**Product**
A single-nozzle rotation head for an SMT placement machine. It picks a component by vacuum, turns it to its angle with its own motor and sets it on the board. The machine supplies lift, vacuum valve and motor drive.

**Who needs it**
Builders of small placement machines, and workshops that need a spare.

**Business**
- 1,500 a year
- Middle price: it must last, but it is no laboratory instrument

**Performance**
- Components up to 1.2 g, held with a factor of four at 60 kPa of vacuum
- 500 rpm, endless both ways, without twisting the hose
- Half a turn in 80 ms
- 0.19 N m peak torque at the shaft
- Placed angle within 0.5 degree; tip within 0.05 mm of the axis as it turns
- The tip yields at least 1.5 mm when the lift overtravels, and presses with 3 N at most

**Size and mass**
- 190 mm long from hose entry to tip
- 35 mm wide and 45 mm deep, including cables tied to the body
- Under 230 g without cables and plugs

**Fits the machine**
- Hangs nozzle down on an aluminium slide with a 25 mm servo face: 20 mm bore for an h7 pilot, two M3 screws on a 28 mm circle
- 4 mm vacuum hose, down to 95 kPa below atmosphere
- Takes JUKI 500 type nozzles (7 mm shank with a ball groove), changed without tools
- Three-phase drive on a 24 V bus, 30 W continuous, through a four-pin GX16 plug with earth
- Encoder port: 5 V, incremental RS-422 with index, DE-9
- Coarse home from a fork light sensor that can be shifted along the slide

**Environment**
- Indoor factory air at about 25 °C, with dust and solder flux
- IP40

## Design

**What the head has to do**

The component is almost weightless, so the loads come from the head itself. At 500 rpm (52 rad/s) half a turn takes 60 ms. A ramp of 20,000 rad/s² adds 2.6 ms, which leaves 17 ms of the 80 for settling.

My sum for the rotor, holder, nozzle and air parts is about 0.8 × 10⁻⁶ kg m². That ramp therefore takes 16 mN m, and a rotary air joint adds about 6 mN m of drag. Placing needs some 22 mN m, and the 0.19 N m peak sizes the motor.

Along the axis, the tip pushes back with up to 3 N.

**Air through the middle**

A solid-shaft motor could sit beside the spindle and drive it by belt. A 20 mm motor on a 25 mm frame fills the 45 mm depth and leaves nothing for cables. Its encoder would also read the motor and not the nozzle.

A solid shaft in line with the nozzle needs air from the side. Two seals and a port would add about 10 mm of overhang between the front bearing and the nozzle.

I choose a hollow shaft that is motor shaft, spindle and air pipe in one, driven 1:1. The hose joins at the rear through a bought rotary push-in fitting, whose 500 rpm limit is the head's limit. The order from rear to front is fitting, adapter, encoder, motor, holder, nozzle. It measures 168.8 mm from release ring to tip.

**A motor inside 25 mm**

The housing is 25 mm square with a 22 mm bore. The stator has six slots, a 12 mm bore and 35 mm of stacked sheets. The rotor is an eight-pole neodymium ring, 11.4 mm across, with a 0.3 mm air gap.

Six slots and eight poles cog 24 times a turn, so the poles are skewed by one period, 15 degrees.

I estimate 0.046 N m/A, which gives 0.032 N m at the drive's continuous limit of 0.7 A and 0.19 N m at 4.2 A. Opposite coils lie in parallel at 2 ohm each, so a phase has 1 ohm. At 0.7 A the loss is 3 × 0.7² × 1 = 1.5 W cold. Each 0.25 mm wire then carries 0.35 A, or 7 A/mm². Twice the current would lose 5.9 W at 14 A/mm², which needs the slide as a heat sink. Placing takes about 0.5 A, under 1 W.

The rotor is a steel core bonded on the shaft, with the magnet bonded on the core. At peak torque the inner bond carries 190 / (3 × π × 6 × 36) = 0.09 MPa.

**Bearings that keep the tip still**

The front bearing, 5 × 13 × 4, is held between a lip and a snap ring in the front shield. The rear one, 5 × 11 × 4, floats. A wave spring of 7.5 N/mm, pressed from 3.2 to 1.8 mm, pushes it forward with about 10 N. The tip's 3 N pushes back against it and still leaves the front bearing about 7 N, or 3.7 N with all lengths at their worst.

The rear bearing's 11 mm outside passes the 12 mm stator bore. The complete rotor, with both bearings on, can therefore go in from the front.

**Reading the angle with air in the way**

A magnetic chip at the shaft's end would be simpler, but the air passes there. A reflective disc round the shaft leaves the middle free. Its 450 lines, interpolated four times and counted in quadrature, give 7,200 counts, or 0.05 degree.

The hub stops on the rear bearing's inner ring. The sensor's board stands on posts that are one piece with the rear shield. Together they set the 0.7 mm optical gap.

A steel flag behind the adapter reaches 10.5 mm from the axis and passes the machine's fork sensor. The next index pulse is home.

**Holding and changing the nozzle**

Three 2.5 mm balls under a stretched silicone sleeve bear on the rear flank of the nozzle's groove and draw its shoulder home. No tool is needed. The price is that friction alone turns the nozzle. At full ramp it needs about 1.5 mN m, and I estimate that the balls hold 3 to 10. This is why the machine's drive must cap its ramps at 20,000 rad/s², which the label doesn't say yet and must.

The bought nozzle has a 1 mm tip bore: 0.785 mm² × 60 kPa = 47 mN, four times the weight of 1.2 g. Its spring starts at 1.7 N and reaches 2.9 N after 2 mm.

**How the pieces are made at 1,500 a year**

- The housing is sawn from an aluminium extrusion that already has the stator's key groove. Both bores are cut in one chucking, so that the shields line up.
- The front shield is turned and milled, the rear one milled, both from aluminium 6061 and each with its spigot and bearing seat cut together.
- The stator takes 105,000 sheets a year, which pays for a stamping die.
- The shaft is stainless 420, turned from thick-walled tube, hardened and ground.
- Rotor core and holder are turned from free-cutting steel, the adapter from brass and the encoder hub from aluminium. The home flag is laser-cut from stainless strip.
- Encoder cover, wire cap and power block are moulded in glass-filled PBT, and the slot insulators and winding cover in glass-filled nylon. The deep walls of the two covers have draft.

Bearings, magnet, springs, disc, fitting, nozzle, plugs and seals are bought.

**Wires and dust**

Three phase leads leave through a grommet on top, turn forward under the power block and are gripped by sealant. The slot below lets the stator slide in with its leads soldered. Eight encoder wires leave through a sealed slot in the wire cap. The earth lead goes to a toothed lug on the rear shield. One tie holds both cables on the housing.

Shaft openings leave 0.5 mm all round, less than the 1 mm wire of IP4X.

**Assembly and service**

1. The wound stator goes in from the rear, to its shoulder, and is bonded.
2. The front shield with the complete rotor follows from the front. A sleeve through the shield's 8 mm hole backs the inner ring while the shaft is pressed in, so no force crosses the balls.
3. Wave spring, rear shield, encoder hub and disc, board and cover follow from the rear.
4. The adapter, with fitting and flag already on it, is drawn home by two cone screws.
5. The holder is set true with its three screws against a dial gauge.

Nozzle, fitting and holder can be replaced without opening the motor. The 16 mm nozzle flange passes the slide's 20 mm bore, so the head comes off with its nozzle on.

**Check against the brief**

- Payload 1.2 g: not shown. The sum gives exactly the factor of four and nothing over, so any leak or a bore under 1 mm misses it. The wider tip described below must supply the margin.
- 500 rpm, endless: met. This is the fitting's limit.
- Half a turn in 80 ms: 63 ms by sum with a small component; settling to be tested. Missed with the heaviest components, which would slip on the tip and need a gentler ramp. They must get a JUKI 500 type nozzle with a wider tip, its bore to be worked out from their inertia and the tip's friction, and half the ramp, since 1.2 g spread over 20 mm square doubles the load on the balls. Half a turn then takes 60 + 5 = 65 ms by sum, and going back to small components costs a nozzle change.
- Peak 0.19 N m: to be tested. It is available at the shaft, not at the friction-held nozzle.
- Angle within 0.5 degree: to be tested. Key play of 0.2, one count of 0.05 and disc centring of 0.03 add up to about 0.3.
- Tip within 0.05 mm: to be tested. Holder setting 0.01, core rock 0.013 and shank play 0.005 add up to about 0.03, before any tilt of the holder. Its play of 0.010 to 0.023 over some 13 mm of shaft can add 0.02 to 0.04, which at worst misses the limit, so its nose needs a squareness tolerance and perhaps its bore a closer fit.
- Yield: met, 2 mm. Force: 2.9 N from the spring at full travel; with so little margin, spring tolerance and guide friction are to be tested. A spring 10 % too strong would press with 3.2 N, so a softer one must be specified.
- Size: met, at 168.8 mm long, about 30 wide over the tie's head and 36.5 deep over the wires.
- Mass: about 200 g by estimate; to be weighed.
- 30 W continuous: met by sum. At 0.032 N m and 500 rpm it is 1.7 W of work, 1.8 W of hot winding loss and 0.6 W for the encoder.
- Vacuum, hose, nozzle, face and plugs: the interfaces are met (fitting for 4 mm hose and 95 kPa, 7 mm socket, 20 h7 pilot, two M3 on 28 mm, GX16, DE-9), and nozzles change without tools; leakage is to be tested, as the nozzle's shank seals only by its close fit.
- Encoder signals and homing: to be tested.
- IP40: to be tested.
- Dust and flux: not shown. Fine dust and fumes pass the 0.5 mm gaps; if a trial in such air fouls the disc, the rear gap needs a seal.
- Life: not shown. Wear of the fitting's seals, the balls and their sleeve must be tested.
- Price: not costed; quotes at 1,500 a year are needed before release.

**Where it is weak**

The four-pin plug leaves no core for a temperature sensor, so only the drive's current limit protects the winding. At 1.4 A I would expect a case of about 55 °C on the slide, but about 80 °C unmounted, which is too hot for the fitting and burns a hand on the test bench. The drive's continuous limit is therefore 0.7 A, which is printed on the label for the machine's builder: a quarter of the loss warms the unmounted case by 55 / 4 = 14 K, to about 40 °C, and the 0.032 N m that remains still covers placing. The model that follows doesn't have the wider tip yet, which holds up only a release for the heaviest components. The encoder sensor's size and pad order must be confirmed before boards are ordered. The M3 threads in the front shield are 4.5 mm deep with solid housing behind them, so a longer mounting screw would push the shield off. The housing must get clearance holes there.

design.py (build123d, millimetres) builds the pieces and their assembly, and ends with product, the parts list, where each made piece names the folder of its shop programs. Its other words: bodies: what moves as one, the first standing still; joins: how the copies of a body hold; joints: a tree, each at 0 in the pose drawn; flexible: thin and springy; stops: copies that meet at the end of a range; springs: their two ends; cables: drawn only; order: each copy with the way it comes from, and how far; show: about six seconds of the product at work; stands: false if it is held, hung or bolted down; mounted: what a wall, door or bench holds; part_of: the larger machine; in_place: wound, tied or threaded where it sits; yearly: how many are made in a year; spec: the ratings, loads, sizes and flows of such a product; drives: what moves each axis; tools: tool points with their payload; tolerances: datums, sizes and fits that matter, by piece. Part 1 of 2:

FILE: design.py
"""SMT pick-and-place rotation head: 25 mm hollow-shaft servo, rotary vacuum fitting, ball-lock holder and sprung nozzle.

The shaft lies along x, the motor's mounting face is x = 0. Round pieces are built about their own z, which points to the
nozzle; their y points to the cable exits, and angles about the shaft count from their x, the side away from the label.
"""

from math import cos, radians, sin

from build123d import *


# Fits and edges
SLIP, BOND_GAP, GLUE_GAP, PLUG_GRIP = 0.02, 0.03, 0.06, 0.04  # on the diameter
SHAFT_PLAY, STATOR_PLAY = 0.01, 0.05  # of the ground shaft ends and the nozzle's shank; the stack's glue line in the housing
LEAD_IN, EDGE_BREAK, DRAFT, ROOT_R = 0.3, 0.2, 1, 0.4
M2, M3, M5, DRILL_POINT = 2, 3, 5, 0.3  # a 118 degree point is 0.3 d long
PITCH = {M2: 0.4, M3: 0.5, M5: 0.8}
M2_CLEAR, SET_SCREW_L, CONE_SCREW_L, HUB_SCREW_L = 2.4, 2.5, 3, 2.5  # the M3 set screws fill the whole wall of holder and adapter
TURNED, GROUND, SHOULDER = 0.025, 0.01, 0.04  # position zones of registers; plus or minus on the faces that set preload, optical gap and squeeze

# Motor frame
FRAME, FRAME_R = 25, 2
FRONT_L, HOUSING_L, REAR_L, COVER_L = 4.5, 51.5, 5, 12.5
X_HOUSING = -FRONT_L - HOUSING_L
X_COVER = X_HOUSING - REAR_L
PILOT_D, PILOT_L, CORNER_PCD = 20, 2.5, 28  # 25 mm servo flange: pilot 20 h7, two M3 on a 28 circle
MOUNT_DIAGONAL, SCREW_DIAGONAL = 135, 45
NOTCH, NOTCH_R, NOTCH_DEPTH = 5.5, 4.5, 2.5
CORNER_THREAD, CORNER_DRILL = 5.5, 7
STATOR_D, FRONT_SPIGOT_D = 22, 21
FRONT_SPIGOT_L, REAR_SPIGOT_L = 2.5, 1.5
KEY_ANGLE, KEY, KEY_GROOVE = 225, (11.5, 1.7), (11.8, 2)  # reach and width of the stack's key, and of its groove in the extrusion
COVER_SPIGOT_D, COVER_SPIGOT_L = 22.2, 0.8
COVER_REGISTER = (COVER_SPIGOT_D + 0.2, COVER_SPIGOT_L + 0.2)
SHAFT_HOLE = 8  # lets a press sleeve back the front inner ring, and hub and holder seat on the inner rings
X_EARTH, X_LEADS, BLOCK_SCREW_Y = -58, -51, 5.8
EARTH_THREAD, EARTH_DRILL = 4.3, 5.3
LEAD_HOLE, GROMMET_BORE, GROMMET_L, GROMMET_D, GROMMET_T, GROMMET_SQUEEZE = 5, 3.6, 1.5, 6, 0.6, 0.1
LEAD_BEND, LEAD_BEND_X, LEAD_PITCH = 3.3, 3, 1.15  # the phase leads' turn under the power block

# Bearings: bore, inner ring, outside, width
FRONT_BEARING, REAR_BEARING = (5, 7.6, 13, 4), (5, 6.9, 11, 4)  # 695ZZ and MR115ZZ; their clearance MC4, 8 to 13 um, outlasts the 7 um that the tightest fit takes
X_FRONT_BEARING, X_REAR_BEARING, BALL_ROW = -3, -58.5, 1.6
RELIEF_D, RELIEF_L = 11, 0.5
CLIP_D, CLIP_T, CLIP_W, CLIP_GAP, CLIP_GROOVE = 13.6, 1, 1.3, 3, 1.1  # snap ring SB 13, without lugs: 11 inside, clear of collar and inner ring
# Crest-to-crest wave spring, 7.5 N/mm: 10 N as drawn, 6.7 to 12 N over the stack's 1.54 to 2.3, and 1,130 MPa at most
WAVE_OD, WAVE_ID, WAVE_T, WAVE_TURNS, WAVE_CRESTS, WAVE_FREE = 10.7, 8.7, 0.2, 3, 2.5, 3.2
WAVE_GAP, WAVE_SET = 1.8, 0.15  # drawn 0.15 into each seat

# Stator: six slots and eight poles. The poles are skewed by one cogging period, which cancels the cogging
SLOTS, LAMINATIONS, LAMINATION_T, X_STACK = 6, 70, 0.5, -46.5
STACK_L = LAMINATIONS * LAMINATION_T
POLES, SKEW, COIL_TURNS, COIL_WIRE, COIL_OHMS = 8, 15, 68, 0.25, 2
STATOR_BORE, SHOE_D, YOKE_D, TOOTH_W, SLOT_MOUTH, SLOT_R = 12, 13.6, 19.4, 2.2, 1.5, 0.3
CROWN_OD, CROWN_ID, CROWN_H, INSULATOR_T = 20.6, 19.2, 3.4, 0.8
GUARD_ID, GUARD_OD, PEGS, PEG_CIRCLE, PEG_D, PEG_L, PEG_NOTCH = 12.3, 13.9, 3, 18.3, 1, 2, 1.2
COIL_ID, COIL_OD, COIL_BUILD, COIL_LANE, SLOT_LINER = 14, 19, 2.5, 0.8, 0.1  # the lane between two coils passes the winding needle
COIL_LEAD_D, COIL_LEAD_HOLE, COIL_LEAD_PITCH = 0.5, 0.65, 1.8
RING_BOARD_OD, RING_BOARD_ID, RING_BOARD_T, PAD_CIRCLE = 19.8, 12.4, 0.8, 16.3
PHASE_PITCH, PHASE_HOLE = 1.8, 0.9
X_RING_BOARD = X_STACK - CROWN_H - RING_BOARD_T
CUP_OD, CUP_ID, CUP_L, CUP_FLOOR, CUP_NOTCH, CUP_DRAFT = 21.8, 20, 4.1, 0.8, 6, 0.5

# Rotor; the shaft's z is the product's x
SHAFT_D, SHAFT_BORE, SHAFT_BODY_D, SHAFT_COLLAR_D = 5, 2, 6, 7
SHAFT_END_D = SHAFT_D - SHAFT_PLAY  # the journals are 5 js5, as miniature bearings want
SHAFT_REAR, SHAFT_FRONT = -79.8, 15
RUNOUT_D, RUNOUT_W = 4.7, 1  # the wheel's run-out between each journal and its shaft end
FLAT_R, FLAT_L, FLAT_ANGLE, SHAFT_NECK_D = 2, 3.6, -15, 4.5  # the neck keeps the set screws' burrs out of the holder's fit
DIMPLE_D, DIMPLE_DRAW = 2.7, 0.15  # the dimples lie ahead of their screws, whose cones so draw the adapter home on its O-ring
DIMPLE_R = SHAFT_END_D / 2 - DRILL_POINT * DIMPLE_D
MAGNET_OD, MAGNET_ID, CORE_FLANGE_D, CORE_FLANGE_L = 11.4, 8.5, 10, 1
X_SHAFT_COLLAR = X_STACK + STACK_L + CORE_FLANGE_L

# Encoder
X_HUB, HUB_D, HUB_L, HUB_NOSE_D, HUB_NOSE_L, HUB_SLEEVE_D = -65, 10, 3.3, 6.9, 0.6, 6.6  # the sleeve stops on the rear inner ring and sets the optical gap
HUB_POCKET_D, HUB_POCKET_L = 11, 0.6
X_HUB_SCREW = X_HUB + HUB_L / 2
DISC_D, DISC_HOLE, DISC_T, TRACK_R = 13.5, 7, 0.2, 5.7  # 450 lines; the hole has play, so that the track can be centred
SENSOR, SENSOR_GAP = (4, 4, 1.05), 0.7  # AEDR-9830, for a gap of 0.5 to 1; its sizes and pad order are unconfirmed
X_POST = X_HUB - DISC_T - SENSOR_GAP - SENSOR[2]
POST_D, POST_PCD, POST_THREAD, POST_DRILL = 3.6, 17.6, 4, 5
BOARD_W, BOARD_TONGUE, BOARD_TOP, BOARD_T, BOARD_R, BOARD_HOLE, BOARD_BORE, BOARD_EAR_R = 20.8, 11.8, 14.6, 1.6, 1, 2.2, 5.5, 6.2
SOCKET, SOCKET_Y, SOCKET_PITCH = (10, 4.2, 2.9), 11.8, 1  # JST SH, eight ways
PLUG_NOSE, PLUG_HEAD = (8.6, 3, 2), (9, 1.5, 2.7)

# Encoder cover and wire cap
HUMP_W, HUMP_TOP, HUMP_R, HUMP_FACET, COVER_EDGE = 18.6, 17.8, 1, 4, 0.6
TOWER_L, TOWER_TOP, TOWER_R, EAR_L, EAR_NOTCH, EAR_NOTCH_R = 6, 15.5, 1, 5.7, 4.8, 2.2
COVER_WALL, NECK_W, RIDGE_WALL, BLIND_EAR_R = 1.5, 13, 1.2, 5.3  # the blind ears shut the cover over the rear shield's notches
BOSS_D, BOSS_ID, BOSS_L = 13, 10.8, 2.2
X_CAP_SCREW, CAP_SCREW_Y = -63.8, 10
CAP_SCREW_D, CAP_SCREW_L, CAP_HOLE, CAP_PILOT, CAP_PILOT_L = 1.6, 5, 2, 1.3, 3.9
CAP_BACK, CAP_T, APRON_T, APRON_H = 3, 1.6, 0.9, 2.9
RIDGE_W, RIDGE_H, RIDGE_BEVEL, WIRE_SLOT, WIRE_SLOT_X = 14, 3.2, 0.5, (1.6, 9), -1.2
WIRE_SLIT = 0.9
BEAD, BEAD_H, WIRE_LEAN = (2.6, 10.2), 0.45, 20

# Power block
BLOCK_BACK, BLOCK_FRONT, BLOCK_W, BLOCK_H, BLOCK_R = 4.8, 3.4, 16.4, 4, 1.2
BLOCK_EAR, SCALLOP_D, NOSE_W, NOSE_H, NOSE_L = 1.5, 5, 6.4, 3.7, 1.2
CHANNEL_W, CHANNEL_H, CHANNEL_BACK = 4.2, 2.8, 3.4

# Adapter, home flag and rotary fitting
X_ADAPTER, ADAPTER_L, ADAPTER_D, ADAPTER_NECK_D, ADAPTER_NECK_L = -86.5, 12, 10, 7, 6
ADAPTER_NOSE_D, ADAPTER_NOSE_L = 7, 4  # lengthens the socket into the cover
X_ADAPTER_SCREW, ADAPTER_SCREWS, CONE_TIP_D = -78.2, (180, 270), 0.7  # a quarter turn apart, they press the shaft into the far wall
PORT_THREAD, PORT_DRILL = 4.2, 5.4  # M5 x 0.8 pneumatic port
ORING_ID, ORING_CORD, SEAT_D, SEAT_L = 2, 1, 4.2, 0.8
FLAG_T, FLAG_D, FLAG_HOLE, FLAG_W, FLAG_REACH, FLAG_R, FLAG_ANGLE = 0.5, 7.6, 5.1, 4.5, 10.5, 0.5, 116
GASKET_D, GASKET_T, STUD_L, HEX_AF, HEX_L, HEX_ANGLE = 7.4, 0.8, 4.3, 8, 5.5, 12
X_FLAG = X_ADAPTER - FLAG_T
X_FITTING = X_FLAG - GASKET_T
SWIVEL_GAP, SWIVEL_D, SWIVEL_L, SWIVEL_SEAT_D, STEM_D = 1, 10.8, 2.7, 9.6, 5.5
BARREL_D, BARREL_L, WAIST_D, WAIST_L, SOCKET_D, SOCKET_L = 12.2, 9, 9.8, 1.6, 10.8, 11.4
RELEASE_D, RELEASE_L, RELEASE_GAP, RELEASE_NECK_D, HOSE_D = 9.5, 1.9, 0.4, 6, 4  # push-in for 4 mm hose

# Nozzle holder
X_HOLDER, HOLDER_D, HOLDER_L, X_HOLDER_SCREW, HOLDER_SCREWS = 3, 9.5, 21.5, 7.2, 3
HOLDER_NOSE_D, HOLDER_NOSE_L = 7, X_HOLDER - X_FRONT_BEARING - FRONT_BEARING[3]  # stops square on the front inner ring
X_GLAND, GLAND_D, GLAND_W = 11.7, 6.6, 1.3  # squeezes its O-ring 20 % on the shaft, wherever the holder stands
X_BALLS, BALLS, BALL_D = 20.4, 3, 2.5
BALL_R, BALL_HOLE, BALL_HOLE_DEPTH = 4.46, 2.6, 1.25  # a ball stands 0.3 into the socket, and 0.4 short of its lip
X_SLEEVE, SLEEVE_L, SLEEVE_D, SLEEVE_SET, BULGE_R = 13.9, 10.5, 11.4, 0.12, 3.2

# Nozzle, bought, JUKI 504 type: 31 long, flange 16, tip 1.5 by 1.0
X_NOZZLE = X_HOLDER + HOLDER_L
SHANK_D, SHANK_L, SHANK_END_GAP, SHANK_RAMP = 7, 8, 0.5, (0.6, 1.2)
GROOVE_R, GROOVE_ROOT_D, GROOVE_Z = 2.5, 6.2, -3.6  # the balls meet its flank at 14 to 29 degrees; about 3.5 N home and 10 N to pull out
NOZZLE_D, NOZZLE_L, PIN_D, PIN_Z = 9.5, 5.3, 1.5, 2.3
STUB_D, STUB_L, COLLAR_HOLE = 6.5, 4.7, 4.3
FLANGE_D, FLANGE_T, STEP_D, STEP_AF, COLLAR_L = 16, 1.8, 11, 9.5, 5.8
CORE_L, GUIDE_D, GUIDE_L, CONE_D, TIP_D = 23, 3, 15.5, 2.4, 1.5
GUIDE_PLAY, CORE_TAIL = 0.01, 6  # lapped, over 16 of guide: the tip rocks 0.013 each way
TRAVEL, TIP_BORE, TIP_BORE_L, CORE_BORE = 2, 1, 9, 1.3
PIN_L, PIN_TIP_R, KEYWAY_W, KEYWAY_FLOOR = 3.5, 0.7, 1.51, 0.3  # the pin is hardened and pressed in dry; the tip turns 0.2 degree each way, and none at rest
SPRING_SEAT_D, SPRING_SEAT_L, SPRING_SEAT_CHAMFER = 4.4, 1.6, 0.5
CORE_NECK_D = 1.8  # the spring seat is moulded into this neck, behind a ledge of 0.3
SPRING_D, SPRING_WIRE, SPRING_COILS, SPRING_FREE = 3.9, 0.35, 5, 8.4  # 1.7 N as fitted, four times the pull of 60 kPa on the core
X_SPRING = X_NOZZLE + NOZZLE_L + STUB_L
SPRING_L = X_NOZZLE + GUIDE_L - X_SPRING

# Harness and labels
TIE_W, TIE_T, X_TIE, TIE_HEAD, TIE_HEAD_ANGLE = 2.8, 1, -33.4, (3.2, 4.8, 4.8), 155
TIE_PITCH, TIE_TOOTH, TIE_PLAIN = 1.1, (0.45, 0.25, 1.8), (-7, 13.5)  # length, depth and width of a tooth's gap; the strap is plain behind its head
AXIS_Z = FRAME / 2 + TIE_T
POWER_CABLE_D, ENCODER_CABLE_D, PHASE_WIRE_D, SIGNAL_WIRE_D, EARTH_WIRE_D = 5.8, 5.2, 1.1, 0.8, 1.5
ENCODER_SHRINK = [(-52.6, -1, 20.7, 3.8), (-49.6, -2, 20, 4.4), (-46.6, -3, 19.3, 6.2), (-40.6, -4.2, 17.4, 6), (X_TIE, -5, 15.6, 5.9), (X_TIE + TIE_W / 2, -5, 15.6, 5.8)]  # x, y, height, diameter
LEAD_SHRINK = [(-46, 0.1, 14.1, 3), (-42, 1.6, 14.1, 3), (-38, 3.2, 14.8, 3)]
POWER_SHRINK = [(-38.5, 2.3, 15, 5), (X_TIE, 3.4, 14.8, 4.4), (-28, 3.8, 15, 4.8), (-23, 4, 15.7, 6.4), (-16, 4, 15.7, 6.4), (-8.5, 4, 15.7, 6.4)]
SHRINK_WALL, PLUG_SHRINK_L = 0.25, 9
LUG_D, LUG_T, LUG_BARREL_D, LUG_REACH = 3.9, 0.5, 2.2, 6
FILM_T, LABEL, X_LABEL, SEAL, X_SEAL, SEAL_DROP = 0.1, (38.2, 15), -23.9, (15, 6), -58.8, 1.1
GX_AT, GX_HEADING = (-10.7, 90, 8.9), 26
GX_THREAD_D, GX_PITCH, GX_THREAD_L, GX_MOUTH_D, GX_GRIP_D, GX_BACK_D, GX_L = 16, 1, 7, 13, 17.8, 12.8, 38.5  # GX16, M16 x 1
GX_RING_DEPTH, GX_KNURLS, GX_BACK_GROOVE, GX_CLAMP_Z, GX_RELIEF = 0.13, [(7.5, 8.5), (18, 5.5)], 28.5, 33.5, (14.6, 0.8)
GX_PINS, GX_PIN_PCD, GX_PIN_ANGLE, GX_PIN_D, GX_INSERT = 4, 7.6, 35, 1.5, (8, 16)
GX_KNURL_TEETH, GX_KNURL_ROW, GX_KNURL_DEPTH = 24, 1.4, 0.35
DSUB_AT, DSUB_HEADING, DSUB_TILT = (69.6, 162.5, 7.5), -27, -3
HOOD_L, HOOD_W, HOOD_NECK, HOOD_H, HOOD_EAR, DSUB_SCREWS = 35.5, 26, 19, 15, (5.5, 32, 11), 25  # D-sub shell E; the hood's two halves as one
HOOD_SCREW_X, HOOD_SCREWS, HOOD_SCREW_SUNK, HOOD_SCREW_D, HOOD_SCREW_L, LOCK_SCREW_D, LOCK_SCREW_WAIST = 23.5, 20.6, 3, 2.5, 8, 2.8, 2.2
HOOD_R, HOOD_EDGE, HOOD_SLOPE, HOOD_SEAM, HOOD_PANEL, SADDLE = 3, 1.4, 5, 0.3, (13, 11, 0.4), (0.5, 5, 10)

UP = (Align.CENTER, Align.CENTER, Align.MIN)


def rod(d, z0, z1, mode=Mode.ADD):
    """A round step on the z axis of the piece being built."""
    with Locations((0, 0, min(z0, z1))):
        Cylinder(d / 2, abs(z1 - z0), align=UP, mode=mode)


def bore(d, z0, z1):
    rod(d, z0, z1, Mode.SUBTRACT)


def rims(part, *places):
    """The round edges about the z axis at each (diameter, z)."""
    rounds = part.edges().filter_by(GeomType.CIRCLE)
    return [e for d, z in places for e in rounds if abs(e.radius - d / 2) < 0.004 and (e.arc_center - Vector(0, 0, z)).length < 0.004]


def tapped_hole(d, thread, drill):
    """A blind tapped hole down the z axis of the current locations, with the drill's point."""
    core = d - PITCH[d]
    Cylinder(d / 2, thread, rotation=(180, 0, 0), align=UP, mode=Mode.SUBTRACT)
    Cylinder(core / 2, drill, rotation=(180, 0, 0), align=UP, mode=Mode.SUBTRACT)
    with Locations((0, 0, -drill)):
        Cone(core / 2, 0, DRILL_POINT * core, rotation=(180, 0, 0), align=UP, mode=Mode.SUBTRACT)


def polar(r, angle):
    return r * cos(radians(angle)), r * sin(radians(angle))


def diagonal(angle, pcd=CORNER_PCD):
    """Two opposite places on a diagonal of the frame."""
    return [polar(pcd / 2, angle), polar(pcd / 2, angle + 180)]


def radial(r, angle, z=0):
    """A place at radius r whose z points away from the shaft."""
    return Rot(0, 0, angle) * Pos(r, 0, z) * Rot(0, 90, 0)


def spokes(count):
    return [360 * k / count for k in range(count)]


def corner_notches(angle, inner=FRAME / 2 - NOTCH, r=NOTCH_R):
    """Two opposite corners, from inner outward; as given, the room for two screw heads."""
    with BuildSketch() as notches:
        with PolarLocations((inner + FRAME / 2) * 2**0.5, 2, angle, rotate=False):
            RectangleRounded(FRAME, FRAME, r)
    return notches.sketch


def keyed_round(d, key):
    """A circle with the stator's key, of that reach and width."""
    with BuildSketch() as outline:
        Circle(d / 2)
        with PolarLocations(key[0] / 2, 1, KEY_ANGLE):
            RectangleRounded(*key, SLOT_R)
    return outline.sketch


def make_housing():
    with BuildPart() as housing:
        with BuildSketch():
            RectangleRounded(FRAME, FRAME, FRAME_R)
        extrude(amount=HOUSING_L)
        bore(FRONT_SPIGOT_D, 0, HOUSING_L)
        bore(STATOR_D, 0, X_STACK + STACK_L - X_HOUSING)  # the stack stops on this shoulder
        chamfer(rims(housing, (STATOR_D, 0), (FRONT_SPIGOT_D, HOUSING_L)), LEAD_IN)
        extrude(keyed_round(STATOR_BORE, KEY_GROOVE), amount=HOUSING_L, mode=Mode.SUBTRACT)
        with Locations(*[Pos(x, y, HOUSING_L) for x, y in diagonal(SCREW_DIAGONAL)], *[Pos(x, y, 0) * Rot(180, 0, 0) for x, y in diagonal(MOUNT_DIAGONAL)]):
            tapped_hole(M2, CORNER_THREAD, CORNER_DRILL)
        with BuildSketch(Plane.XZ):  # the power block's screws, and a slot under it through which the stator slides in with its leads on
            SlotCenterToCenter(2 * (X_LEADS - X_HOUSING), LEAD_HOLE, rotation=90)
            with Locations((0, X_LEADS - X_HOUSING)), GridLocations(2 * BLOCK_SCREW_Y, 0, 2, 1):
                Circle(M2 / 2)
        extrude(amount=-FRAME, mode=Mode.SUBTRACT)
    return housing.part


def make_front_shield():
    seat, back = FRONT_BEARING[2], -FRONT_L - FRONT_SPIGOT_L
    lip = X_FRONT_BEARING + FRONT_BEARING[3]
    with BuildPart() as shield:
        with BuildSketch():
            RectangleRounded(FRAME, FRAME, FRAME_R)
        extrude(amount=-FRONT_L)
        rod(PILOT_D, 0, PILOT_L)
        rod(FRONT_SPIGOT_D - SLIP, -FRONT_L, back)
        bore(seat, back, lip)
        bore(RELIEF_D, lip, lip + RELIEF_L)
        bore(SHAFT_HOLE, lip, PILOT_L)
        bore(CLIP_D, X_FRONT_BEARING - CLIP_GROOVE, X_FRONT_BEARING)
        chamfer(rims(shield, (PILOT_D, PILOT_L), (FRONT_SPIGOT_D - SLIP, back), (seat, back)), LEAD_IN)
        extrude(corner_notches(SCREW_DIAGONAL), amount=-NOTCH_DEPTH, mode=Mode.SUBTRACT)
        with Locations(*diagonal(SCREW_DIAGONAL)):
            Hole(M2_CLEAR / 2)
        with Locations(*diagonal(MOUNT_DIAGONAL)):
            Hole(M3 / 2)
    return shield.part


def make_rear_shield():
    seat, floor, post = REAR_BEARING[2], X_REAR_BEARING - WAVE_GAP - X_HOUSING, X_POST - X_HOUSING
    with BuildPart() as shield:
        with BuildSketch():
            RectangleRounded(FRAME, FRAME, FRAME_R)
        extrude(amount=-REAR_L)
        extrude(Pos(0, 0, -REAR_L) * corner_notches(MOUNT_DIAGONAL), amount=NOTCH_DEPTH, mode=Mode.SUBTRACT)
        rod(STATOR_D - SLIP, 0, REAR_SPIGOT_L)
        rod(COVER_SPIGOT_D, -REAR_L, -REAR_L - COVER_SPIGOT_L)
        bore(seat, floor, REAR_SPIGOT_L)
        bore(SHAFT_HOLE, post, floor)
        bore(HUB_POCKET_D, post, HUB_POCKET_L - REAR_L - COVER_SPIGOT_L)
        chamfer(rims(shield, (STATOR_D - SLIP, REAR_SPIGOT_L), (seat, REAR_SPIGOT_L)), LEAD_IN)
        with Locations(*diagonal(MOUNT_DIAGONAL, POST_PCD)):  # posts for the encoder board
            rod(POST_D, post, -REAR_L)
            with Locations(Pos(0, 0, post) * Rot(180, 0, 0)):
                tapped_hole(M2, POST_THREAD, POST_DRILL)
        with Locations(*diagonal(MOUNT_DIAGONAL)):
            Hole(M2_CLEAR / 2)
        with Locations(*diagonal(SCREW_DIAGONAL)):
            Hole(M2 / 2)
        with Locations(radial(FRAME / 2, 90, X_EARTH - X_HOUSING)):
            tapped_hole(M2, EARTH_THREAD, EARTH_DRILL)
    return shield.part


def stator_slots(inner, outer, tooth, mouth):
    """The winding slots between parallel teeth, each with its mouth to the bore."""
    with BuildSketch() as slots:
        Circle(outer / 2)
        Circle(inner / 2, mode=Mode.SUBTRACT)
        with PolarLocations(STATOR_D / 4, SLOTS):
            Rectangle(STATOR_D / 2, tooth, mode=Mode.SUBTRACT)
        fillet(slots.vertices(), SLOT_R)
        with PolarLocations(inner / 2 - 0.5, SLOTS, 180 / SLOTS):
            Rectangle(2, mouth)
    return slots.sketch


def make_lamination():
    with BuildPart() as lamination:
        extrude(keyed_round(STATOR_D - STATOR_PLAY, KEY), amount=LAMINATION_T)
        bore(STATOR_BORE, 0, LAMINATION_T)
        extrude(stator_slots(SHOE_D, YOKE_D, TOOTH_W, SLOT_MOUTH), amount=LAMINATION_T, mode=Mode.SUBTRACT)
    return lamination.part


def make_insulator():
    with BuildPart() as insulator:
        with BuildSketch():
            Circle(CROWN_OD / 2)
            Circle(GUARD_ID / 2, mode=Mode.SUBTRACT)
        extrude(amount=CROWN_H, taper=CUP_DRAFT)
        with BuildSketch(Plane.XY.offset(CROWN_H)):  # bed of the end turns, between crown and guards
            Circle(CROWN_ID / 2)
            Circle(GUARD_OD / 2, mode=Mode.SUBTRACT)
        extrude(amount=INSULATOR_T - CROWN_H, taper=CUP_DRAFT, mode=Mode.SUBTRACT)
        extrude(stator_slots(GUARD_OD + SLOT_LINER, CROWN_ID - SLOT_LINER, TOOTH_W, SLOT_MOUTH), amount=INSULATOR_T, mode=Mode.SUBTRACT)
        with BuildSketch(Plane.XY.offset(INSULATOR_T)), PolarLocations(GUARD_ID / 2, SLOTS, 180 / SLOTS):
            Rectangle(2, SLOT_MOUTH)
        extrude(amount=CROWN_H, taper=-CUP_DRAFT, mode=Mode.SUBTRACT)
        with BuildSketch(), PolarLocations(PEG_CIRCLE / 2, PEGS, 180 / SLOTS):  # ribs that carry the pegs
            Circle(PEG_D / 2)
            Rectangle((CROWN_OD + CROWN_ID) / 4 - PEG_CIRCLE / 2, PEG_D, align=(Align.MIN, Align.CENTER))
        extrude(amount=CROWN_H, taper=CUP_DRAFT)
        with PolarLocations(PEG_CIRCLE / 2, PEGS, 180 / SLOTS):  # pegs centre it in the slots and the connection board on it; the winding fixture clocks it to the key
            rod(PEG_D, -PEG_L, 0)
            rod(PEG_D - SLOT_LINER, CROWN_H, CROWN_H + RING_BOARD_T)
    return insulator.part


def make_coil():
    width, length = TOOTH_W + 2 * SLOT_LINER, STACK_L + 2 * INSULATOR_T
    across = PEG_CIRCLE * sin(radians(180 / SLOTS)) - PEG_D  # in the slots it may build out to the insulators' pegs
    with BuildPart() as coil:  # its turns as one block, without the slot paper
        with BuildSketch(Plane.YZ):
            with Locations((0, STACK_L / 2)):
                RectangleRounded(across, length + 2 * COIL_BUILD, COIL_BUILD)
                Rectangle(width, length, mode=Mode.SUBTRACT)
        extrude(amount=COIL_OD)
        with BuildSketch(Plane.XY.offset(STACK_L / 2)):  # its half of each slot, less the lane between two coils
            Circle(COIL_OD / 2)
            Circle(COIL_ID / 2, mode=Mode.SUBTRACT)
            with Locations((COIL_LANE, 0)):
                Polygon((0, 0), polar(COIL_OD, -180 / SLOTS), polar(COIL_OD, 180 / SLOTS), align=None, mode=Mode.INTERSECT)
        extrude(amount=STACK_L, both=True, mode=Mode.INTERSECT)
        with Locations((PAD_CIRCLE / 2, -COIL_LEAD_PITCH / 2), (PAD_CIRCLE / 2, COIL_LEAD_PITCH / 2)):  # start and finish
            rod(COIL_LEAD_D, X_RING_BOARD - X_STACK - 0.2, -INSULATOR_T - 1)
    return coil.part


def make_connection_board():
    with BuildPart() as board:
        with BuildSketch():
            Circle(RING_BOARD_OD / 2)
            Circle(RING_BOARD_ID / 2, mode=Mode.SUBTRACT)
            with PolarLocations(RING_BOARD_OD / 2, PEGS, 180 / SLOTS):
                SlotCenterToCenter(RING_BOARD_OD - PEG_CIRCLE, PEG_NOTCH, mode=Mode.SUBTRACT)
            with PolarLocations(PAD_CIRCLE / 2, SLOTS), GridLocations(0, COIL_LEAD_PITCH, 1, 2):
                Circle(COIL_LEAD_HOLE / 2, mode=Mode.SUBTRACT)
            with Locations((0, PAD_CIRCLE / 2)), GridLocations(PHASE_PITCH, 0, 3, 1):
                Circle(PHASE_HOLE / 2, mode=Mode.SUBTRACT)
        extrude(amount=RING_BOARD_T)
    return board.part


def cup_room():
    """The inside of the winding cover, with the phase leads' way out."""
    with BuildPart() as room:
        with BuildSketch():
            Circle(CUP_ID / 2)
        extrude(amount=CUP_FLOOR - CUP_L, taper=CUP_DRAFT)
        fillet(room.faces().sort_by(Axis.Z)[0].edges(), ROOT_R)
        with BuildSketch():
            with Locations((0, CUP_OD / 2)):
                Rectangle(CUP_NOTCH, CUP_NOTCH)
        extrude(amount=CUP_FLOOR - CUP_L, taper=3 * DRAFT)
    return room.part


def make_winding_cover():
    room = cup_room()
    with BuildPart() as cover:
        with BuildSketch():
            Circle(CUP_OD / 2)
        extrude(amount=-CUP_L, taper=CUP_DRAFT)
        add(room, mode=Mode.SUBTRACT)
        bore(RING_BOARD_ID, -CUP_L, 0)
    return cover.part


def make_shaft():
    rear_shoulder, front_journal = X_REAR_BEARING + REAR_BEARING[3], X_FRONT_BEARING + FRONT_BEARING[3]
    with BuildPart() as shaft:
        rod(SHAFT_END_D, SHAFT_REAR, X_REAR_BEARING - RUNOUT_W)
        rod(RUNOUT_D, X_REAR_BEARING - RUNOUT_W, front_journal + RUNOUT_W)
        rod(SHAFT_END_D, front_journal + RUNOUT_W, X_HOLDER_SCREW - FLAT_L / 2)
        rod(SHAFT_NECK_D, X_HOLDER_SCREW - FLAT_L / 2, X_HOLDER_SCREW + FLAT_L / 2)
        rod(SHAFT_END_D, X_HOLDER_SCREW + FLAT_L / 2, SHAFT_FRONT)
        rod(SHAFT_D, X_REAR_BEARING, front_journal)
        rod(SHAFT_BODY_D - BOND_GAP, rear_shoulder, X_SHAFT_COLLAR)
        rod(SHAFT_COLLAR_D, X_SHAFT_COLLAR, X_FRONT_BEARING)
        bore(SHAFT_BORE, SHAFT_REAR, SHAFT_FRONT)
        chamfer(rims(shaft, (SHAFT_END_D, SHAFT_FRONT)), LEAD_IN)
        chamfer(rims(shaft, (SHAFT_END_D, SHAFT_REAR)), EDGE_BREAK)
        with Locations((FLAT_R, 0, X_HUB_SCREW), (FLAT_R, 0, X_HOLDER_SCREW)):
            Box(1, SHAFT_D, FLAT_L, align=(Align.MIN, Align.CENTER, Align.CENTER), mode=Mode.SUBTRACT)
        with Locations(*[radial(DIMPLE_R, a, X_ADAPTER_SCREW + DIMPLE_DRAW) for a in ADAPTER_SCREWS]):
            Cone(0, M3 / 2, DRILL_POINT * M3, align=UP, mode=Mode.SUBTRACT)
    return shaft.part


def make_rotor_core():
    length = STACK_L + CORE_FLANGE_L
    with BuildPart() as core:
        rod(MAGNET_ID - GLUE_GAP, 0, STACK_L)
        rod(CORE_FLANGE_D, STACK_L, length)
        bore(SHAFT_BODY_D, 0, length)
        chamfer(rims(core, (MAGNET_ID - GLUE_GAP, 0), (SHAFT_BODY_D, length)), LEAD_IN)
    return core.part


def make_ring(outside, inside, length, edge=0):
    with BuildPart() as ring:
        rod(outside, 0, length)
        bore(inside, 0, length)
        if edge:
            chamfer(rims(ring, (outside, 0), (outside, length), (inside, 0), (inside, length)), edge)
    return ring.part


def make_inner_ring(bearing):
    inside, shoulder, _, width = bearing
    with BuildPart() as ring:
        rod(shoulder, 0, width)
        bore(inside, 0, width)
        chamfer(rims(ring, (inside, 0), (inside, width)), EDGE_BREAK)
        with Locations((0, 0, width / 2)):  # raceway
            Torus(shoulder / 2 + 0.4, BALL_ROW / 2 + 0.02, mode=Mode.SUBTRACT)
    return ring.part


def make_outer_ring(bearing):
    _, shoulder, outside, width = bearing
    with BuildPart() as ring:
        rod(outside, 0, width)
        bore(shoulder + 0.1, 0, width)
        chamfer(rims(ring, (outside, 0), (outside, width)), EDGE_BREAK)
        with Locations((0, 0, width / 2)):  # balls and cage as one ring
            Torus(shoulder / 2 + 0.4, BALL_ROW / 2)
        bore(outside - 2.4, 0, 0.3)  # the shields lie below the faces
        bore(outside - 2.4, width - 0.3, width)
    return ring.part


def make_retaining_ring():
    with BuildPart() as ring:
        with BuildSketch():
            Circle(CLIP_D / 2)
            Circle(CLIP_D / 2 - CLIP_W, mode=Mode.SUBTRACT)
            Rectangle(CLIP_D, CLIP_GAP, align=(Align.MIN, Align.CENTER), mode=Mode.SUBTRACT)
        extrude(amount=CLIP_T)
    return ring.part


def make_wave_washer():
    """Flat wire in waved turns; the crests of one turn bear on the troughs of the next."""
    halves, pitch = round(2 * WAVE_CRESTS), (WAVE_GAP + 2 * WAVE_SET) / WAVE_TURNS
    peaks = [pitch * min(k // halves, WAVE_TURNS - 1) + (pitch - WAVE_T - SLIP) * (k % 2) - WAVE_SET for k in range(halves * WAVE_TURNS + 1)]
    heights = [a + (b - a) * (1 - cos(radians(t))) / 2 for a, b in zip(peaks, peaks[1:]) for t in (0, 45, 90, 135)] + peaks[-1:]
    with BuildLine() as waves:
        for d in (WAVE_ID, WAVE_OD):
            Spline([(*polar(d / 2, 90 * k / halves), z) for k, z in enumerate(heights)])
    with BuildPart() as washer:
        add(Solid.extrude(Face.make_surface_from_curves(*waves.edges()), (0, 0, WAVE_T)))
    return washer.part


def make_encoder_hub():
    seat = X_REAR_BEARING - X_HUB
    with BuildPart() as hub:
        rod(HUB_D, 0, HUB_L)
        rod(HUB_NOSE_D, -HUB_NOSE_L, 0)
        rod(HUB_SLEEVE_D, HUB_L, seat)
        bore(SHAFT_D, -HUB_NOSE_L, seat)
        chamfer(rims(hub, (SHAFT_D, seat), (HUB_NOSE_D, -HUB_NOSE_L)), LEAD_IN)
        with Locations(radial(0, 0, HUB_L / 2)):
            bore(M2, 0, HUB_D)
    return hub.part


def cross(width, top, neck, blind_r):
    """A square drawn out to top, less the cover's four ears, which leave arms as wide as the neck."""
    with BuildSketch() as outline:
        with Locations((0, -width / 2)):
            Rectangle(width, width / 2 + top, align=(Align.CENTER, Align.MIN))
        add([corner_notches(SCREW_DIAGONAL, neck / 2, BOARD_R), corner_notches(MOUNT_DIAGONAL, neck / 2, blind_r)], mode=Mode.SUBTRACT)
        fillet(outline.vertices().filter_by(lambda v: min(abs(abs(v.X) - width / 2), abs(v.Y + width / 2), abs(v.Y - top)) < 0.01), BOARD_R)
    return outline.sketch


def make_encoder_board():
    with BuildPart() as board:
        with BuildSketch():
            add(cross(BOARD_W, BOARD_TOP, BOARD_TONGUE, BOARD_EAR_R))
            Circle(BOARD_BORE / 2, mode=Mode.SUBTRACT)
            with Locations(*diagonal(MOUNT_DIAGONAL, POST_PCD)):
                Circle(BOARD_HOLE / 2, mode=Mode.SUBTRACT)
        extrude(amount=BOARD_T)
    return board.part


def make_encoder_sensor():
    with BuildPart() as sensor:
        Box(*SENSOR, align=UP)
    return sensor.part


def make_encoder_socket():
    with BuildPart() as socket:
        Box(*SOCKET, align=UP)
        with Locations((0, (SOCKET[1] - PLUG_NOSE[1]) / 2, SOCKET[2] / 2)):
            Box(PLUG_NOSE[0] - PLUG_GRIP, *PLUG_NOSE[1:], mode=Mode.SUBTRACT)
    return socket.part


def make_encoder_plug():
    with BuildPart() as plug:
        Box(*PLUG_NOSE, align=(Align.CENTER, Align.MAX, Align.CENTER))
        Box(*PLUG_HEAD, align=(Align.CENTER, Align.MIN, Align.CENTER))
    return plug.part


def cover_room():
    """The inside of the encoder cover: the frame less its wall and four ears, and a neck up to the wire cap."""
    with BuildPart() as room:
        extrude(cross(FRAME - 2 * COVER_WALL, HUMP_TOP - COVER_WALL, NECK_W, BLIND_EAR_R), amount=COVER_WALL - COVER_L, taper=DRAFT)
        fillet(room.faces().sort_by(Axis.Z)[0].edges(), ROOT_R)
    return room.part


def ear_cores():
    """The holes that keep the blind ears' walls even."""
    with BuildPart() as cores:
        with BuildSketch(), Locations(*diagonal(MOUNT_DIAGONAL)):
            Circle(M2_CLEAR / 2)
        extrude(amount=COVER_WALL - COVER_L, taper=DRAFT)
    return cores.part


def tower_blend():
    """What the blend takes off the tower's front edge, and the wire cap fills; the edge is the y axis."""
    with BuildPart() as blend:
        Box(TOWER_R, FRAME, TOWER_R, align=(Align.MAX, Align.CENTER, Align.MAX))
        with Locations((-TOWER_R, 0, -TOWER_R)):
            Cylinder(TOWER_R, FRAME, rotation=(90, 0, 0), mode=Mode.SUBTRACT)
    return blend.part


def make_encoder_cover():
    room, cores, blend = cover_room(), ear_cores(), Plane((0, TOWER_TOP, 0), x_dir=(0, 0, 1), z_dir=(0, 1, 0)) * tower_blend()
    with BuildPart() as cover:
        with BuildSketch():
            RectangleRounded(FRAME, FRAME, FRAME_R)
            with Locations((0, HUMP_TOP / 2)):
                RectangleRounded(HUMP_W, HUMP_TOP, HUMP_R)
        extrude(amount=-COVER_L, taper=DRAFT)
        fillet(cover.faces().sort_by(Axis.Z)[0].edges(), COVER_EDGE)
        for side in (-1, 1):
            corner, out = Vector(side * HUMP_W / 2, HUMP_TOP, -COVER_L), Vector(side, 1, -1)
            split(bisect_by=Plane(corner - out * HUMP_FACET / 3, z_dir=out), keep=Keep.BOTTOM)
        with BuildSketch():  # tower under the wire cap
            Rectangle(FRAME, HUMP_TOP, align=(Align.CENTER, Align.MIN))
        extrude(amount=-TOWER_L, taper=DRAFT)
        with Locations((0, TOWER_TOP, -TOWER_L)):
            Box(2 * FRAME, FRAME, FRAME, align=(Align.CENTER, Align.MIN, Align.MIN), mode=Mode.SUBTRACT)
        rod(BOSS_D, -COVER_L, -COVER_L - BOSS_L)
        bore(BOSS_ID, -COVER_L, -COVER_L - BOSS_L)
        add([room, cores, blend], mode=Mode.SUBTRACT)
        bore(COVER_REGISTER[0], 0, -COVER_REGISTER[1])
        bore(SHAFT_HOLE, 0, -COVER_L)
        inner = FRAME / 2 - EAR_NOTCH
        with BuildSketch(Plane.XY.offset(-EAR_L)):  # room for the screw heads
            with Locations((-inner, -inner)):
                RectangleRounded(FRAME, FRAME, EAR_NOTCH_R, align=(Align.MAX, Align.MAX))
            with Locations((inner, inner)):
                RectangleRounded(FRAME, EAR_NOTCH + 0.4, EAR_NOTCH_R, align=(Align.MIN, Align.MIN))
        extrude(amount=-COVER_L, taper=-DRAFT, mode=Mode.SUBTRACT)
        with Locations(*diagonal(SCREW_DIAGONAL)):
            bore(M2_CLEAR, 0, -COVER_L)
        with Locations(*[Pos(side * CAP_SCREW_Y, TOWER_TOP, X_CAP_SCREW - X_COVER) * Rot(90, 0, 0) for side in (-1, 1)]):
            bore(CAP_PILOT, 0, CAP_PILOT_L)
    return cover.part


def wire_slot():
    with BuildSketch() as slot, Locations((WIRE_SLOT_X, 0)):
        SlotOverall(WIRE_SLOT[1], WIRE_SLOT[0], rotation=90)
        Rectangle(CAP_BACK + WIRE_SLOT_X, WIRE_SLIT, align=(Align.MAX, Align.CENTER))  # lets the wires in, one by one, with their plug on
    return slot.sketch


def make_wire_cap():
    front, blend = X_COVER - X_CAP_SCREW + APRON_T, Pos(X_COVER - X_CAP_SCREW, 0, 0) * tower_blend()
    with BuildPart() as cap:
        with Locations((-CAP_BACK, 0, 0)):
            Box(CAP_BACK + front, FRAME, CAP_T, align=(Align.MIN, Align.CENTER, Align.MIN))
            with Locations((0, 0, CAP_T)):
                Box(CAP_BACK + front, RIDGE_W, RIDGE_H - CAP_T, align=(Align.MIN, Align.CENTER, Align.MIN))
        chamfer(cap.faces().sort_by(Axis.Z)[-1].edges(), RIDGE_BEVEL)
        with Locations((front, 0, 0)):  # apron, which shuts the front of the tower
            Box(APRON_T, FRAME, APRON_H, align=(Align.MAX, Align.CENTER, Align.MAX))
        add(blend)
        with Locations((-CAP_BACK, 0, RIDGE_H - RIDGE_WALL)):
            Box(CAP_BACK + front - RIDGE_WALL, RIDGE_W - 2 * RIDGE_WALL, RIDGE_H, align=(Align.MIN, Align.CENTER, Align.MAX), mode=Mode.SUBTRACT)
        extrude(wire_slot(), amount=RIDGE_H, mode=Mode.SUBTRACT)
        with GridLocations(0, 2 * CAP_SCREW_Y, 1, 2):
            Hole(CAP_HOLE / 2)
    return cap.part


def wire_way(k):
    """Where one of the encoder's eight wires passes the wire cap, with z along it."""
    return Pos(WIRE_SLOT_X, (k - 3.5) * SOCKET_PITCH, RIDGE_H - RIDGE_WALL / 2) * Rot(0, WIRE_LEAN, 0)


def make_wire_seal():
    with BuildPart() as seal:
        with BuildSketch(Plane.XY.offset(RIDGE_H)), Locations((WIRE_SLOT_X, 0)):
            SlotOverall(BEAD[1], BEAD[0], rotation=90)
        extrude(amount=BEAD_H)
        fillet(seal.faces().sort_by(Axis.Z)[-1].edges(), ROOT_R)
        extrude(Pos(0, 0, RIDGE_H) * wire_slot(), amount=-RIDGE_WALL)
        with Locations(*map(wire_way, range(8))):
            bore(SIGNAL_WIRE_D, -RIDGE_H, RIDGE_H)
    return seal.part


def block_channel():
    """The phase leads' way under the power block, and the grommet's seat."""
    with BuildPart() as channel:
        with Locations((-CHANNEL_BACK, 0, 0)):
            Box(CHANNEL_BACK + BLOCK_FRONT + NOSE_L, CHANNEL_W, CHANNEL_H, align=(Align.MIN, Align.CENTER, Align.MIN))
        fillet(channel.edges().filter_by(lambda e: e.center().Z > 1 and e.center().X < BLOCK_FRONT), ROOT_R)
        rod(GROMMET_D + 0.2, 0, GROMMET_T - GROMMET_SQUEEZE)
    return channel.part


def make_grommet():
    with BuildPart() as grommet:
        rod(GROMMET_D, 0, GROMMET_T)
        rod(LEAD_HOLE, -GROMMET_L, 0)
        bore(GROMMET_BORE, -GROMMET_L, GROMMET_T)
    return grommet.part


def make_lead_seal():
    """Sealant that fills the power block's channel and the housing's slot, and grips the phase leads."""
    channel = block_channel()
    with BuildPart() as seal:
        add(channel)
        split(bisect_by=Plane.YZ.offset(LEAD_BEND_X), keep=Keep.BOTTOM)
        Box(X_LEADS - X_HOUSING, LEAD_HOLE, GROMMET_L, align=(Align.MAX, Align.CENTER, Align.MAX))
        bore(LEAD_HOLE, -GROMMET_L, 0)
        bore(GROMMET_D + 0.2, 0, GROMMET_T)
        with BuildSketch(Plane.XY.offset(-GROMMET_L)), Locations((LEAD_BEND_X - LEAD_BEND, 0)):
            SlotCenterToCenter(2 * LEAD_PITCH, PHASE_WIRE_D, rotation=90)
        revolve(axis=Axis((LEAD_BEND_X, 0, -GROMMET_L), (0, 1, 0)), revolution_arc=90, mode=Mode.SUBTRACT)
    return seal.part


def make_power_block():
    channel = block_channel()
    with BuildPart() as block:
        with BuildSketch():
            with Locations(((BLOCK_FRONT - BLOCK_BACK) / 2, 0)):
                Rectangle(BLOCK_FRONT + BLOCK_BACK, BLOCK_W)
        extrude(amount=BLOCK_H, taper=DRAFT)
        fillet(block.edges().filter_by(lambda e: e.center().Z > 1), BLOCK_R)
        Box(BLOCK_FRONT + NOSE_L, NOSE_W, NOSE_H, align=(Align.MIN, Align.CENTER, Align.MIN))  # nose over the leads
        add(channel, mode=Mode.SUBTRACT)
        with BuildSketch(Plane.XY.offset(BLOCK_EAR)):
            with GridLocations(0, 2 * BLOCK_SCREW_Y + SCALLOP_D, 1, 2):
                SlotCenterToCenter(SCALLOP_D, SCALLOP_D, rotation=90)
        extrude(amount=BLOCK_H, mode=Mode.SUBTRACT)
        with GridLocations(0, 2 * BLOCK_SCREW_Y, 1, 2):
            Hole(M2_CLEAR / 2)
    return block.part


def make_adapter():
    bottom, mouth = SHAFT_REAR - X_ADAPTER, ADAPTER_L + ADAPTER_NOSE_L
    with BuildPart() as adapter:
        rod(ADAPTER_NECK_D, 0, ADAPTER_NECK_L)
        rod(ADAPTER_D, ADAPTER_NECK_L, ADAPTER_L)
        rod(ADAPTER_NOSE_D, ADAPTER_L, mouth)
        bore(SHAFT_D, bottom, mouth)
        bore(SEAT_D, bottom - SEAT_L, bottom)
        bore(SHAFT_BORE, 0, bottom)
        bore(M5 - PITCH[M5], 0, PORT_DRILL)
        bore(M5, 0, PORT_THREAD)
        chamfer(rims(adapter, (ADAPTER_D, ADAPTER_NECK_L), (ADAPTER_D, ADAPTER_L), (ADAPTER_NOSE_D, mouth), (SHAFT_D, mouth)), LEAD_IN)
        with Locations(*[radial(0, a, X_ADAPTER_SCREW - X_ADAPTER) for a in ADAPTER_SCREWS]):
            bore(M3, 0, ADAPTER_D)
    return adapter.part


def make_home_flag():
    with BuildPart() as flag:
        with BuildSketch() as outline:
            Circle(FLAG_D / 2)
            Rectangle(FLAG_REACH, FLAG_W, align=(Align.MIN, Align.CENTER))
            fillet(outline.vertices().filter_by(lambda v: abs(v.Y) > 1), FLAG_R)
            Circle(FLAG_HOLE / 2, mode=Mode.SUBTRACT)
        extrude(amount=FLAG_T)
    return flag.part


def make_fitting_stem():
    corners = HEX_AF / cos(radians(30))
    with BuildPart() as stem:
        rod(corners + 0.1, 0, -HEX_L)
        chamfer(stem.edges().filter_by(GeomType.CIRCLE), 0.7)
        with BuildSketch():
            RegularPolygon(corners / 2, 6)
        extrude(amount=-HEX_L, mode=Mode.INTERSECT)
        rod(M5, 0, STUD_L)
        rod(STEM_D, -HEX_L, -HEX_L - SWIVEL_GAP - SWIVEL_L - BARREL_L + 1)
        bore(SHAFT_BORE, -30, STUD_L)
        chamfer(rims(stem, (M5, STUD_L)), LEAD_IN)
    return stem.part


def make_fitting_swivel():
    with BuildPart() as swivel:  # the fitting's own bearing, seals and collet are left out
        rod(SWIVEL_D, 0, SWIVEL_L)
        chamfer(rims(swivel, (SWIVEL_D, SWIVEL_L)), 0.6)
        rod(SWIVEL_SEAT_D, 0, 1 - BARREL_L)
        bore(STEM_D + 0.05, -BARREL_L, SWIVEL_L)
        bore(HEX_AF, SWIVEL_L - 0.4, SWIVEL_L)
    return swivel.part


def make_fitting_body():
    end = -BARREL_L - WAIST_L - SOCKET_L
    with BuildPart() as body:
        rod(BARREL_D, 0, -BARREL_L)
        rod(WAIST_D, -BARREL_L, -BARREL_L - WAIST_L)
        rod(SOCKET_D, -BARREL_L - WAIST_L, end)
        fillet(rims(body, (BARREL_D, -BARREL_L), (SOCKET_D, end)), 0.8)
        fillet(rims(body, (BARREL_D, 0), (SOCKET_D, -BARREL_L - WAIST_L)), 0.3)
        bore(SWIVEL_SEAT_D, 0, 1 - BARREL_L)
        bore(SHAFT_BORE, 0, end)
        bore(HOSE_D, -BARREL_L - 1, end)
        bore(RELEASE_NECK_D, end + 4, end)
    return body.part

def make_release_ring():
    with BuildPart() as ring:
        rod(RELEASE_D, -RELEASE_GAP, -RELEASE_GAP - RELEASE_L)
        fillet(ring.edges().filter_by(GeomType.CIRCLE), 0.5)
        rod(RELEASE_NECK_D, -RELEASE_GAP, 3)
        bore(HOSE_D + 0.1, -RELEASE_GAP - RELEASE_L, 3)
    return ring.part


def make_holder():
    with BuildPart() as holder:
        rod(HOLDER_D, 0, HOLDER_L)
        rod(HOLDER_NOSE_D, -HOLDER_NOSE_L, 0)
        bore(SHAFT_D, -HOLDER_NOSE_L, HOLDER_L)
        bore(GLAND_D, X_GLAND - X_HOLDER, X_GLAND - X_HOLDER + GLAND_W)
        bore(SHANK_D, HOLDER_L - SHANK_L - SHANK_END_GAP, HOLDER_L)
        chamfer(rims(holder, (SHAFT_D, -HOLDER_NOSE_L), (SHANK_D, HOLDER_L)), LEAD_IN)
        chamfer(rims(holder, (HOLDER_NOSE_D, -HOLDER_NOSE_L), (HOLDER_D, 0), (HOLDER_D, HOLDER_L)), EDGE_BREAK)
        with Locations(*[radial(0, a, X_HOLDER_SCREW - X_HOLDER) for a in spokes(HOLDER_SCREWS)]):
            bore(M3, 0, HOLDER_D)
        point = DRILL_POINT * BALL_HOLE  # the drill's point leaves a lip that keeps each ball in
        with Locations(*[radial(HOLDER_D / 2 - BALL_HOLE_DEPTH - point, a, X_BALLS - X_HOLDER) for a in spokes(BALLS)]):
            Cone(0, BALL_HOLE / 2, point, align=UP, mode=Mode.SUBTRACT)
            bore(BALL_HOLE, point, HOLDER_D)
    return holder.part


def make_ball_sleeve():
    wall, crest = (SLEEVE_D - HOLDER_D) / 2, BALL_R + BALL_D / 2 - SLEEVE_SET
    bulges = [radial(crest + wall - BULGE_R, a, X_BALLS - X_SLEEVE) * Rot(90, 0, -90) for a in spokes(BALLS)]
    with BuildPart() as sleeve:
        rod(SLEEVE_D, 0, SLEEVE_L)
        with Locations(*bulges):
            Sphere(BULGE_R)
        bore(HOLDER_D - SLEEVE_SET, 0, SLEEVE_L)
        with Locations(*bulges):
            Sphere(BULGE_R - wall, mode=Mode.SUBTRACT)
    return sleeve.part


def make_nozzle_base():
    shank, end = SHANK_D - SHAFT_PLAY, NOZZLE_L + STUB_L
    with BuildPart() as base:
        rod(shank, SHANK_RAMP[1] - SHANK_L, 0)
        with Locations((0, 0, -SHANK_L)):  # ramp that lifts the balls
            Cone(shank / 2 - SHANK_RAMP[0], shank / 2, SHANK_RAMP[1], align=UP)
        rod(NOZZLE_D, 0, NOZZLE_L)
        rod(STUB_D, NOZZLE_L, end)
        bore(GUIDE_D, -SHANK_L, end)
        chamfer(rims(base, (STUB_D, end)), LEAD_IN)
        chamfer(rims(base, (NOZZLE_D, 0)), EDGE_BREAK)
        with Locations((0, 0, GROOVE_Z)):  # the balls bear on its rear flank and draw the shoulder home
            Torus(GROOVE_ROOT_D / 2 + GROOVE_R, GROOVE_R, mode=Mode.SUBTRACT)
        with Locations(radial(0, 90, PIN_Z)):
            bore(PIN_D, 0, NOZZLE_D)
    return base.part


def make_nozzle_collar():
    with BuildPart() as collar:
        rod(FLANGE_D, 0, FLANGE_T)
        with BuildSketch(Plane.XY.offset(FLANGE_T)):
            Circle(STEP_D / 2)
            Rectangle(STEP_D + 1, STEP_AF, mode=Mode.INTERSECT)
        extrude(amount=COLLAR_L - FLANGE_T, taper=DRAFT)
        chamfer(collar.faces().sort_by(Axis.Z)[-1].edges(), LEAD_IN)
        chamfer(rims(collar, (FLANGE_D, FLANGE_T)), LEAD_IN)
        bore(STUB_D, 0, STUB_L)
        bore(COLLAR_HOLE, STUB_L, COLLAR_L)
        chamfer(rims(collar, (STUB_D, 0)), LEAD_IN)
    return collar.part


def make_nozzle_core():
    cone = GUIDE_L + SPRING_SEAT_L
    with BuildPart() as core:
        rod(GUIDE_D - GUIDE_PLAY, -CORE_TAIL, GUIDE_L)
        rod(CORE_NECK_D, GUIDE_L, cone)
        with Locations((0, 0, cone)):
            Cone(CONE_D / 2, TIP_D / 2, CORE_L - cone, align=UP)
        chamfer(rims(core, (GUIDE_D - GUIDE_PLAY, -CORE_TAIL)), EDGE_BREAK)
        bore(CORE_BORE, -CORE_TAIL, CORE_L - TIP_BORE_L)
        bore(TIP_BORE, 0, CORE_L)
        with BuildSketch(Plane.XZ.offset(-KEYWAY_FLOOR)):  # the pin keys the core and ends its travel
            with Locations((0, PIN_Z + TRAVEL / 2)):
                SlotOverall(TRAVEL + PIN_D, KEYWAY_W, rotation=90)
        extrude(amount=-GUIDE_D, mode=Mode.SUBTRACT)
    return core.part


def make_spring_seat():
    with BuildPart() as seat:
        rod(SPRING_SEAT_D, 0, SPRING_SEAT_L)
        chamfer(rims(seat, (SPRING_SEAT_D, SPRING_SEAT_L)), SPRING_SEAT_CHAMFER)
        bore(CORE_NECK_D, 0, SPRING_SEAT_L)
    return seat.part


def make_nozzle_spring():
    with BuildPart() as spring:  # at its fitted length, with ground ends
        with BuildLine():
            coils = Helix(SPRING_L / (SPRING_COILS + 1), SPRING_L, (SPRING_D - SPRING_WIRE) / 2)
        with BuildSketch(Plane(coils @ 0, z_dir=coils % 0)):
            Circle(SPRING_WIRE / 2)
        sweep(is_frenet=True)
        rod(2 * SPRING_D, 0, SPRING_L, Mode.INTERSECT)
    return spring.part


def hex_socket(across, top, depth):
    with Locations((0, 0, top - depth)):
        add(Solid.extrude(Face(Wire.make_polygon([polar(across / 3**0.5, a) for a in spokes(6)])), (0, 0, depth)), mode=Mode.SUBTRACT)


def make_cap_screw(length):
    """ISO 4762 M2."""
    with BuildPart() as screw:
        rod(3.8, 0, 2)
        rod(M2, -length, 0)
        chamfer(rims(screw, (3.8, 2), (M2, -length)), EDGE_BREAK)
        hex_socket(1.5, 2, 1.1)
    return screw.part


def make_button_screw(d, length):
    """Button head, 3.8 across, with a hexagon socket."""
    with BuildPart() as screw:
        with BuildSketch(Plane.XZ):
            with BuildLine():
                Polyline((0.9, 1.3), (0, 1.3), (0, -length), (d / 2 - EDGE_BREAK, -length), (d / 2, EDGE_BREAK - length), (d / 2, 0), (1.9, 0), (1.9, 0.3))
                RadiusArc((1.9, 0.3), (0.9, 1.3), -1.7)
            make_face()
        revolve()
        hex_socket(1.3, 1.3, 0.9)
    return screw.part


def make_set_screw(d, length):
    """ISO 4026."""
    with BuildPart() as screw:
        rod(d, -length, 0)
        chamfer(rims(screw, (d, -length)), 0.12 * d)
        hex_socket(d / 2, 0, 0.4 * length)
    return screw.part


def make_cone_screw():
    """ISO 4027 M3; its cone has the angle of a drill's point."""
    point = DRILL_POINT * (M3 - CONE_TIP_D)
    with BuildPart() as screw:
        rod(M3, point - CONE_SCREW_L, 0)
        with Locations((0, 0, -CONE_SCREW_L)):
            Cone(CONE_TIP_D / 2, M3 / 2, point, align=UP)
        hex_socket(M3 / 2, 0, 0.4 * CONE_SCREW_L)
    return screw.part


def make_o_ring(inside):
    with BuildPart() as ring:
        Torus((inside + ORING_CORD) / 2, ORING_CORD / 2)
    return ring.part


def make_ball():
    with BuildPart() as ball:
        Sphere(BALL_D / 2)
    return ball.part


def make_pin():
    with BuildPart() as pin:
        rod(PIN_D, 0, PIN_L)
        chamfer(pin.edges().filter_by(GeomType.CIRCLE), 0.15)
    return pin.part


def make_earth_lug():
    with BuildPart() as lug:  # without the teeth that bite through the anodising
        rod(LUG_D, 0, LUG_T)
        Box(LUG_BARREL_D - 0.4, LUG_REACH / 2 + 0.5, LUG_T, align=(Align.CENTER, Align.MAX, Align.MIN))
        bore(M2 + 0.2, 0, LUG_T)
        with Locations(Pos(0, 0, LUG_BARREL_D / 2 + 0.1) * Rot(90, 0, 0)):
            rod(LUG_BARREL_D, LUG_REACH / 2 - 0.6, LUG_REACH - 1)
            bore(EARTH_WIRE_D, LUG_REACH / 2, LUG_REACH)
    return lug.part


def make_heat_shrink(rows):
    with BuildPart() as shrink:
        for wall, mode in ((0, Mode.ADD), (SHRINK_WALL, Mode.SUBTRACT)):
            loft([Face(Wire.make_circle(d / 2 - wall, Plane((x, y, z), (0, 0, -1), (1, 0, 0)))) for x, y, z, d in rows], ruled=True, mode=mode)
    return shrink.part


def make_cable_tie():
    inset = FRAME / 2 - FRAME_R
    wrapped = [((side * inset - FILM_T * (side < 0), up * inset), FRAME_R) for side in (-1, 1) for up in (-1, 1)]
    wrapped += [((y, z), d / 2) for x, y, z, d in ENCODER_SHRINK + POWER_SHRINK if x == X_TIE]
    with BuildPart() as tie:
        for grown, mode in ((TIE_T, Mode.ADD), (0, Mode.SUBTRACT)):
            with BuildSketch():
                make_hull([Pos(at) * Edge.make_circle(r + grown) for at, r in wrapped])
            extrude(amount=TIE_W / 2, both=True, mode=mode)
        back = tie.faces().sort_by(Axis.Z)[0].outer_wire()
        count = round(back.length / TIE_PITCH)
        teeth = [(back @ (k / count), back % (k / count)) for k in range(count)]
        with Locations(*[Plane((at.X, at.Y, 0), x_dir=way, z_dir=(0, 0, 1)) for at, way in teeth if at.X > -inset or not TIE_PLAIN[0] < at.Y < TIE_PLAIN[1]]):
            Box(TIE_TOOTH[0], 2 * TIE_TOOTH[1], TIE_TOOTH[2], mode=Mode.SUBTRACT)
        with Locations(Pos(-inset - FILM_T, inset) * Rot(0, 0, TIE_HEAD_ANGLE) * Pos(FRAME_R + 0.1 + TIE_HEAD[0] / 2, 0)):
            head = Box(*TIE_HEAD, mode=Mode.PRIVATE)
            with Locations((TIE_HEAD[0] / 2, 0.8, 0)):  # the clipped tail
                Box(1.2, TIE_T, TIE_W - 0.4)
        add(head.fillet(0.6, head.edges()))
    return tie.part


def make_warning_label():
    length, height = LABEL
    with BuildPart() as label:
        with BuildSketch() as outline:
            Rectangle(length, height)
            fillet(outline.vertices().group_by(Axis.X)[-1], 1.5)
            fillet(outline.vertices().group_by(Axis.X)[0], height / 2 - 0.1)
        extrude(amount=FILM_T)
    return label.part


def make_tamper_seal():
    with BuildPart() as seal:
        with BuildSketch():
            RectangleRounded(*SEAL, 0.6)
        extrude(amount=FILM_T)
    return seal.part
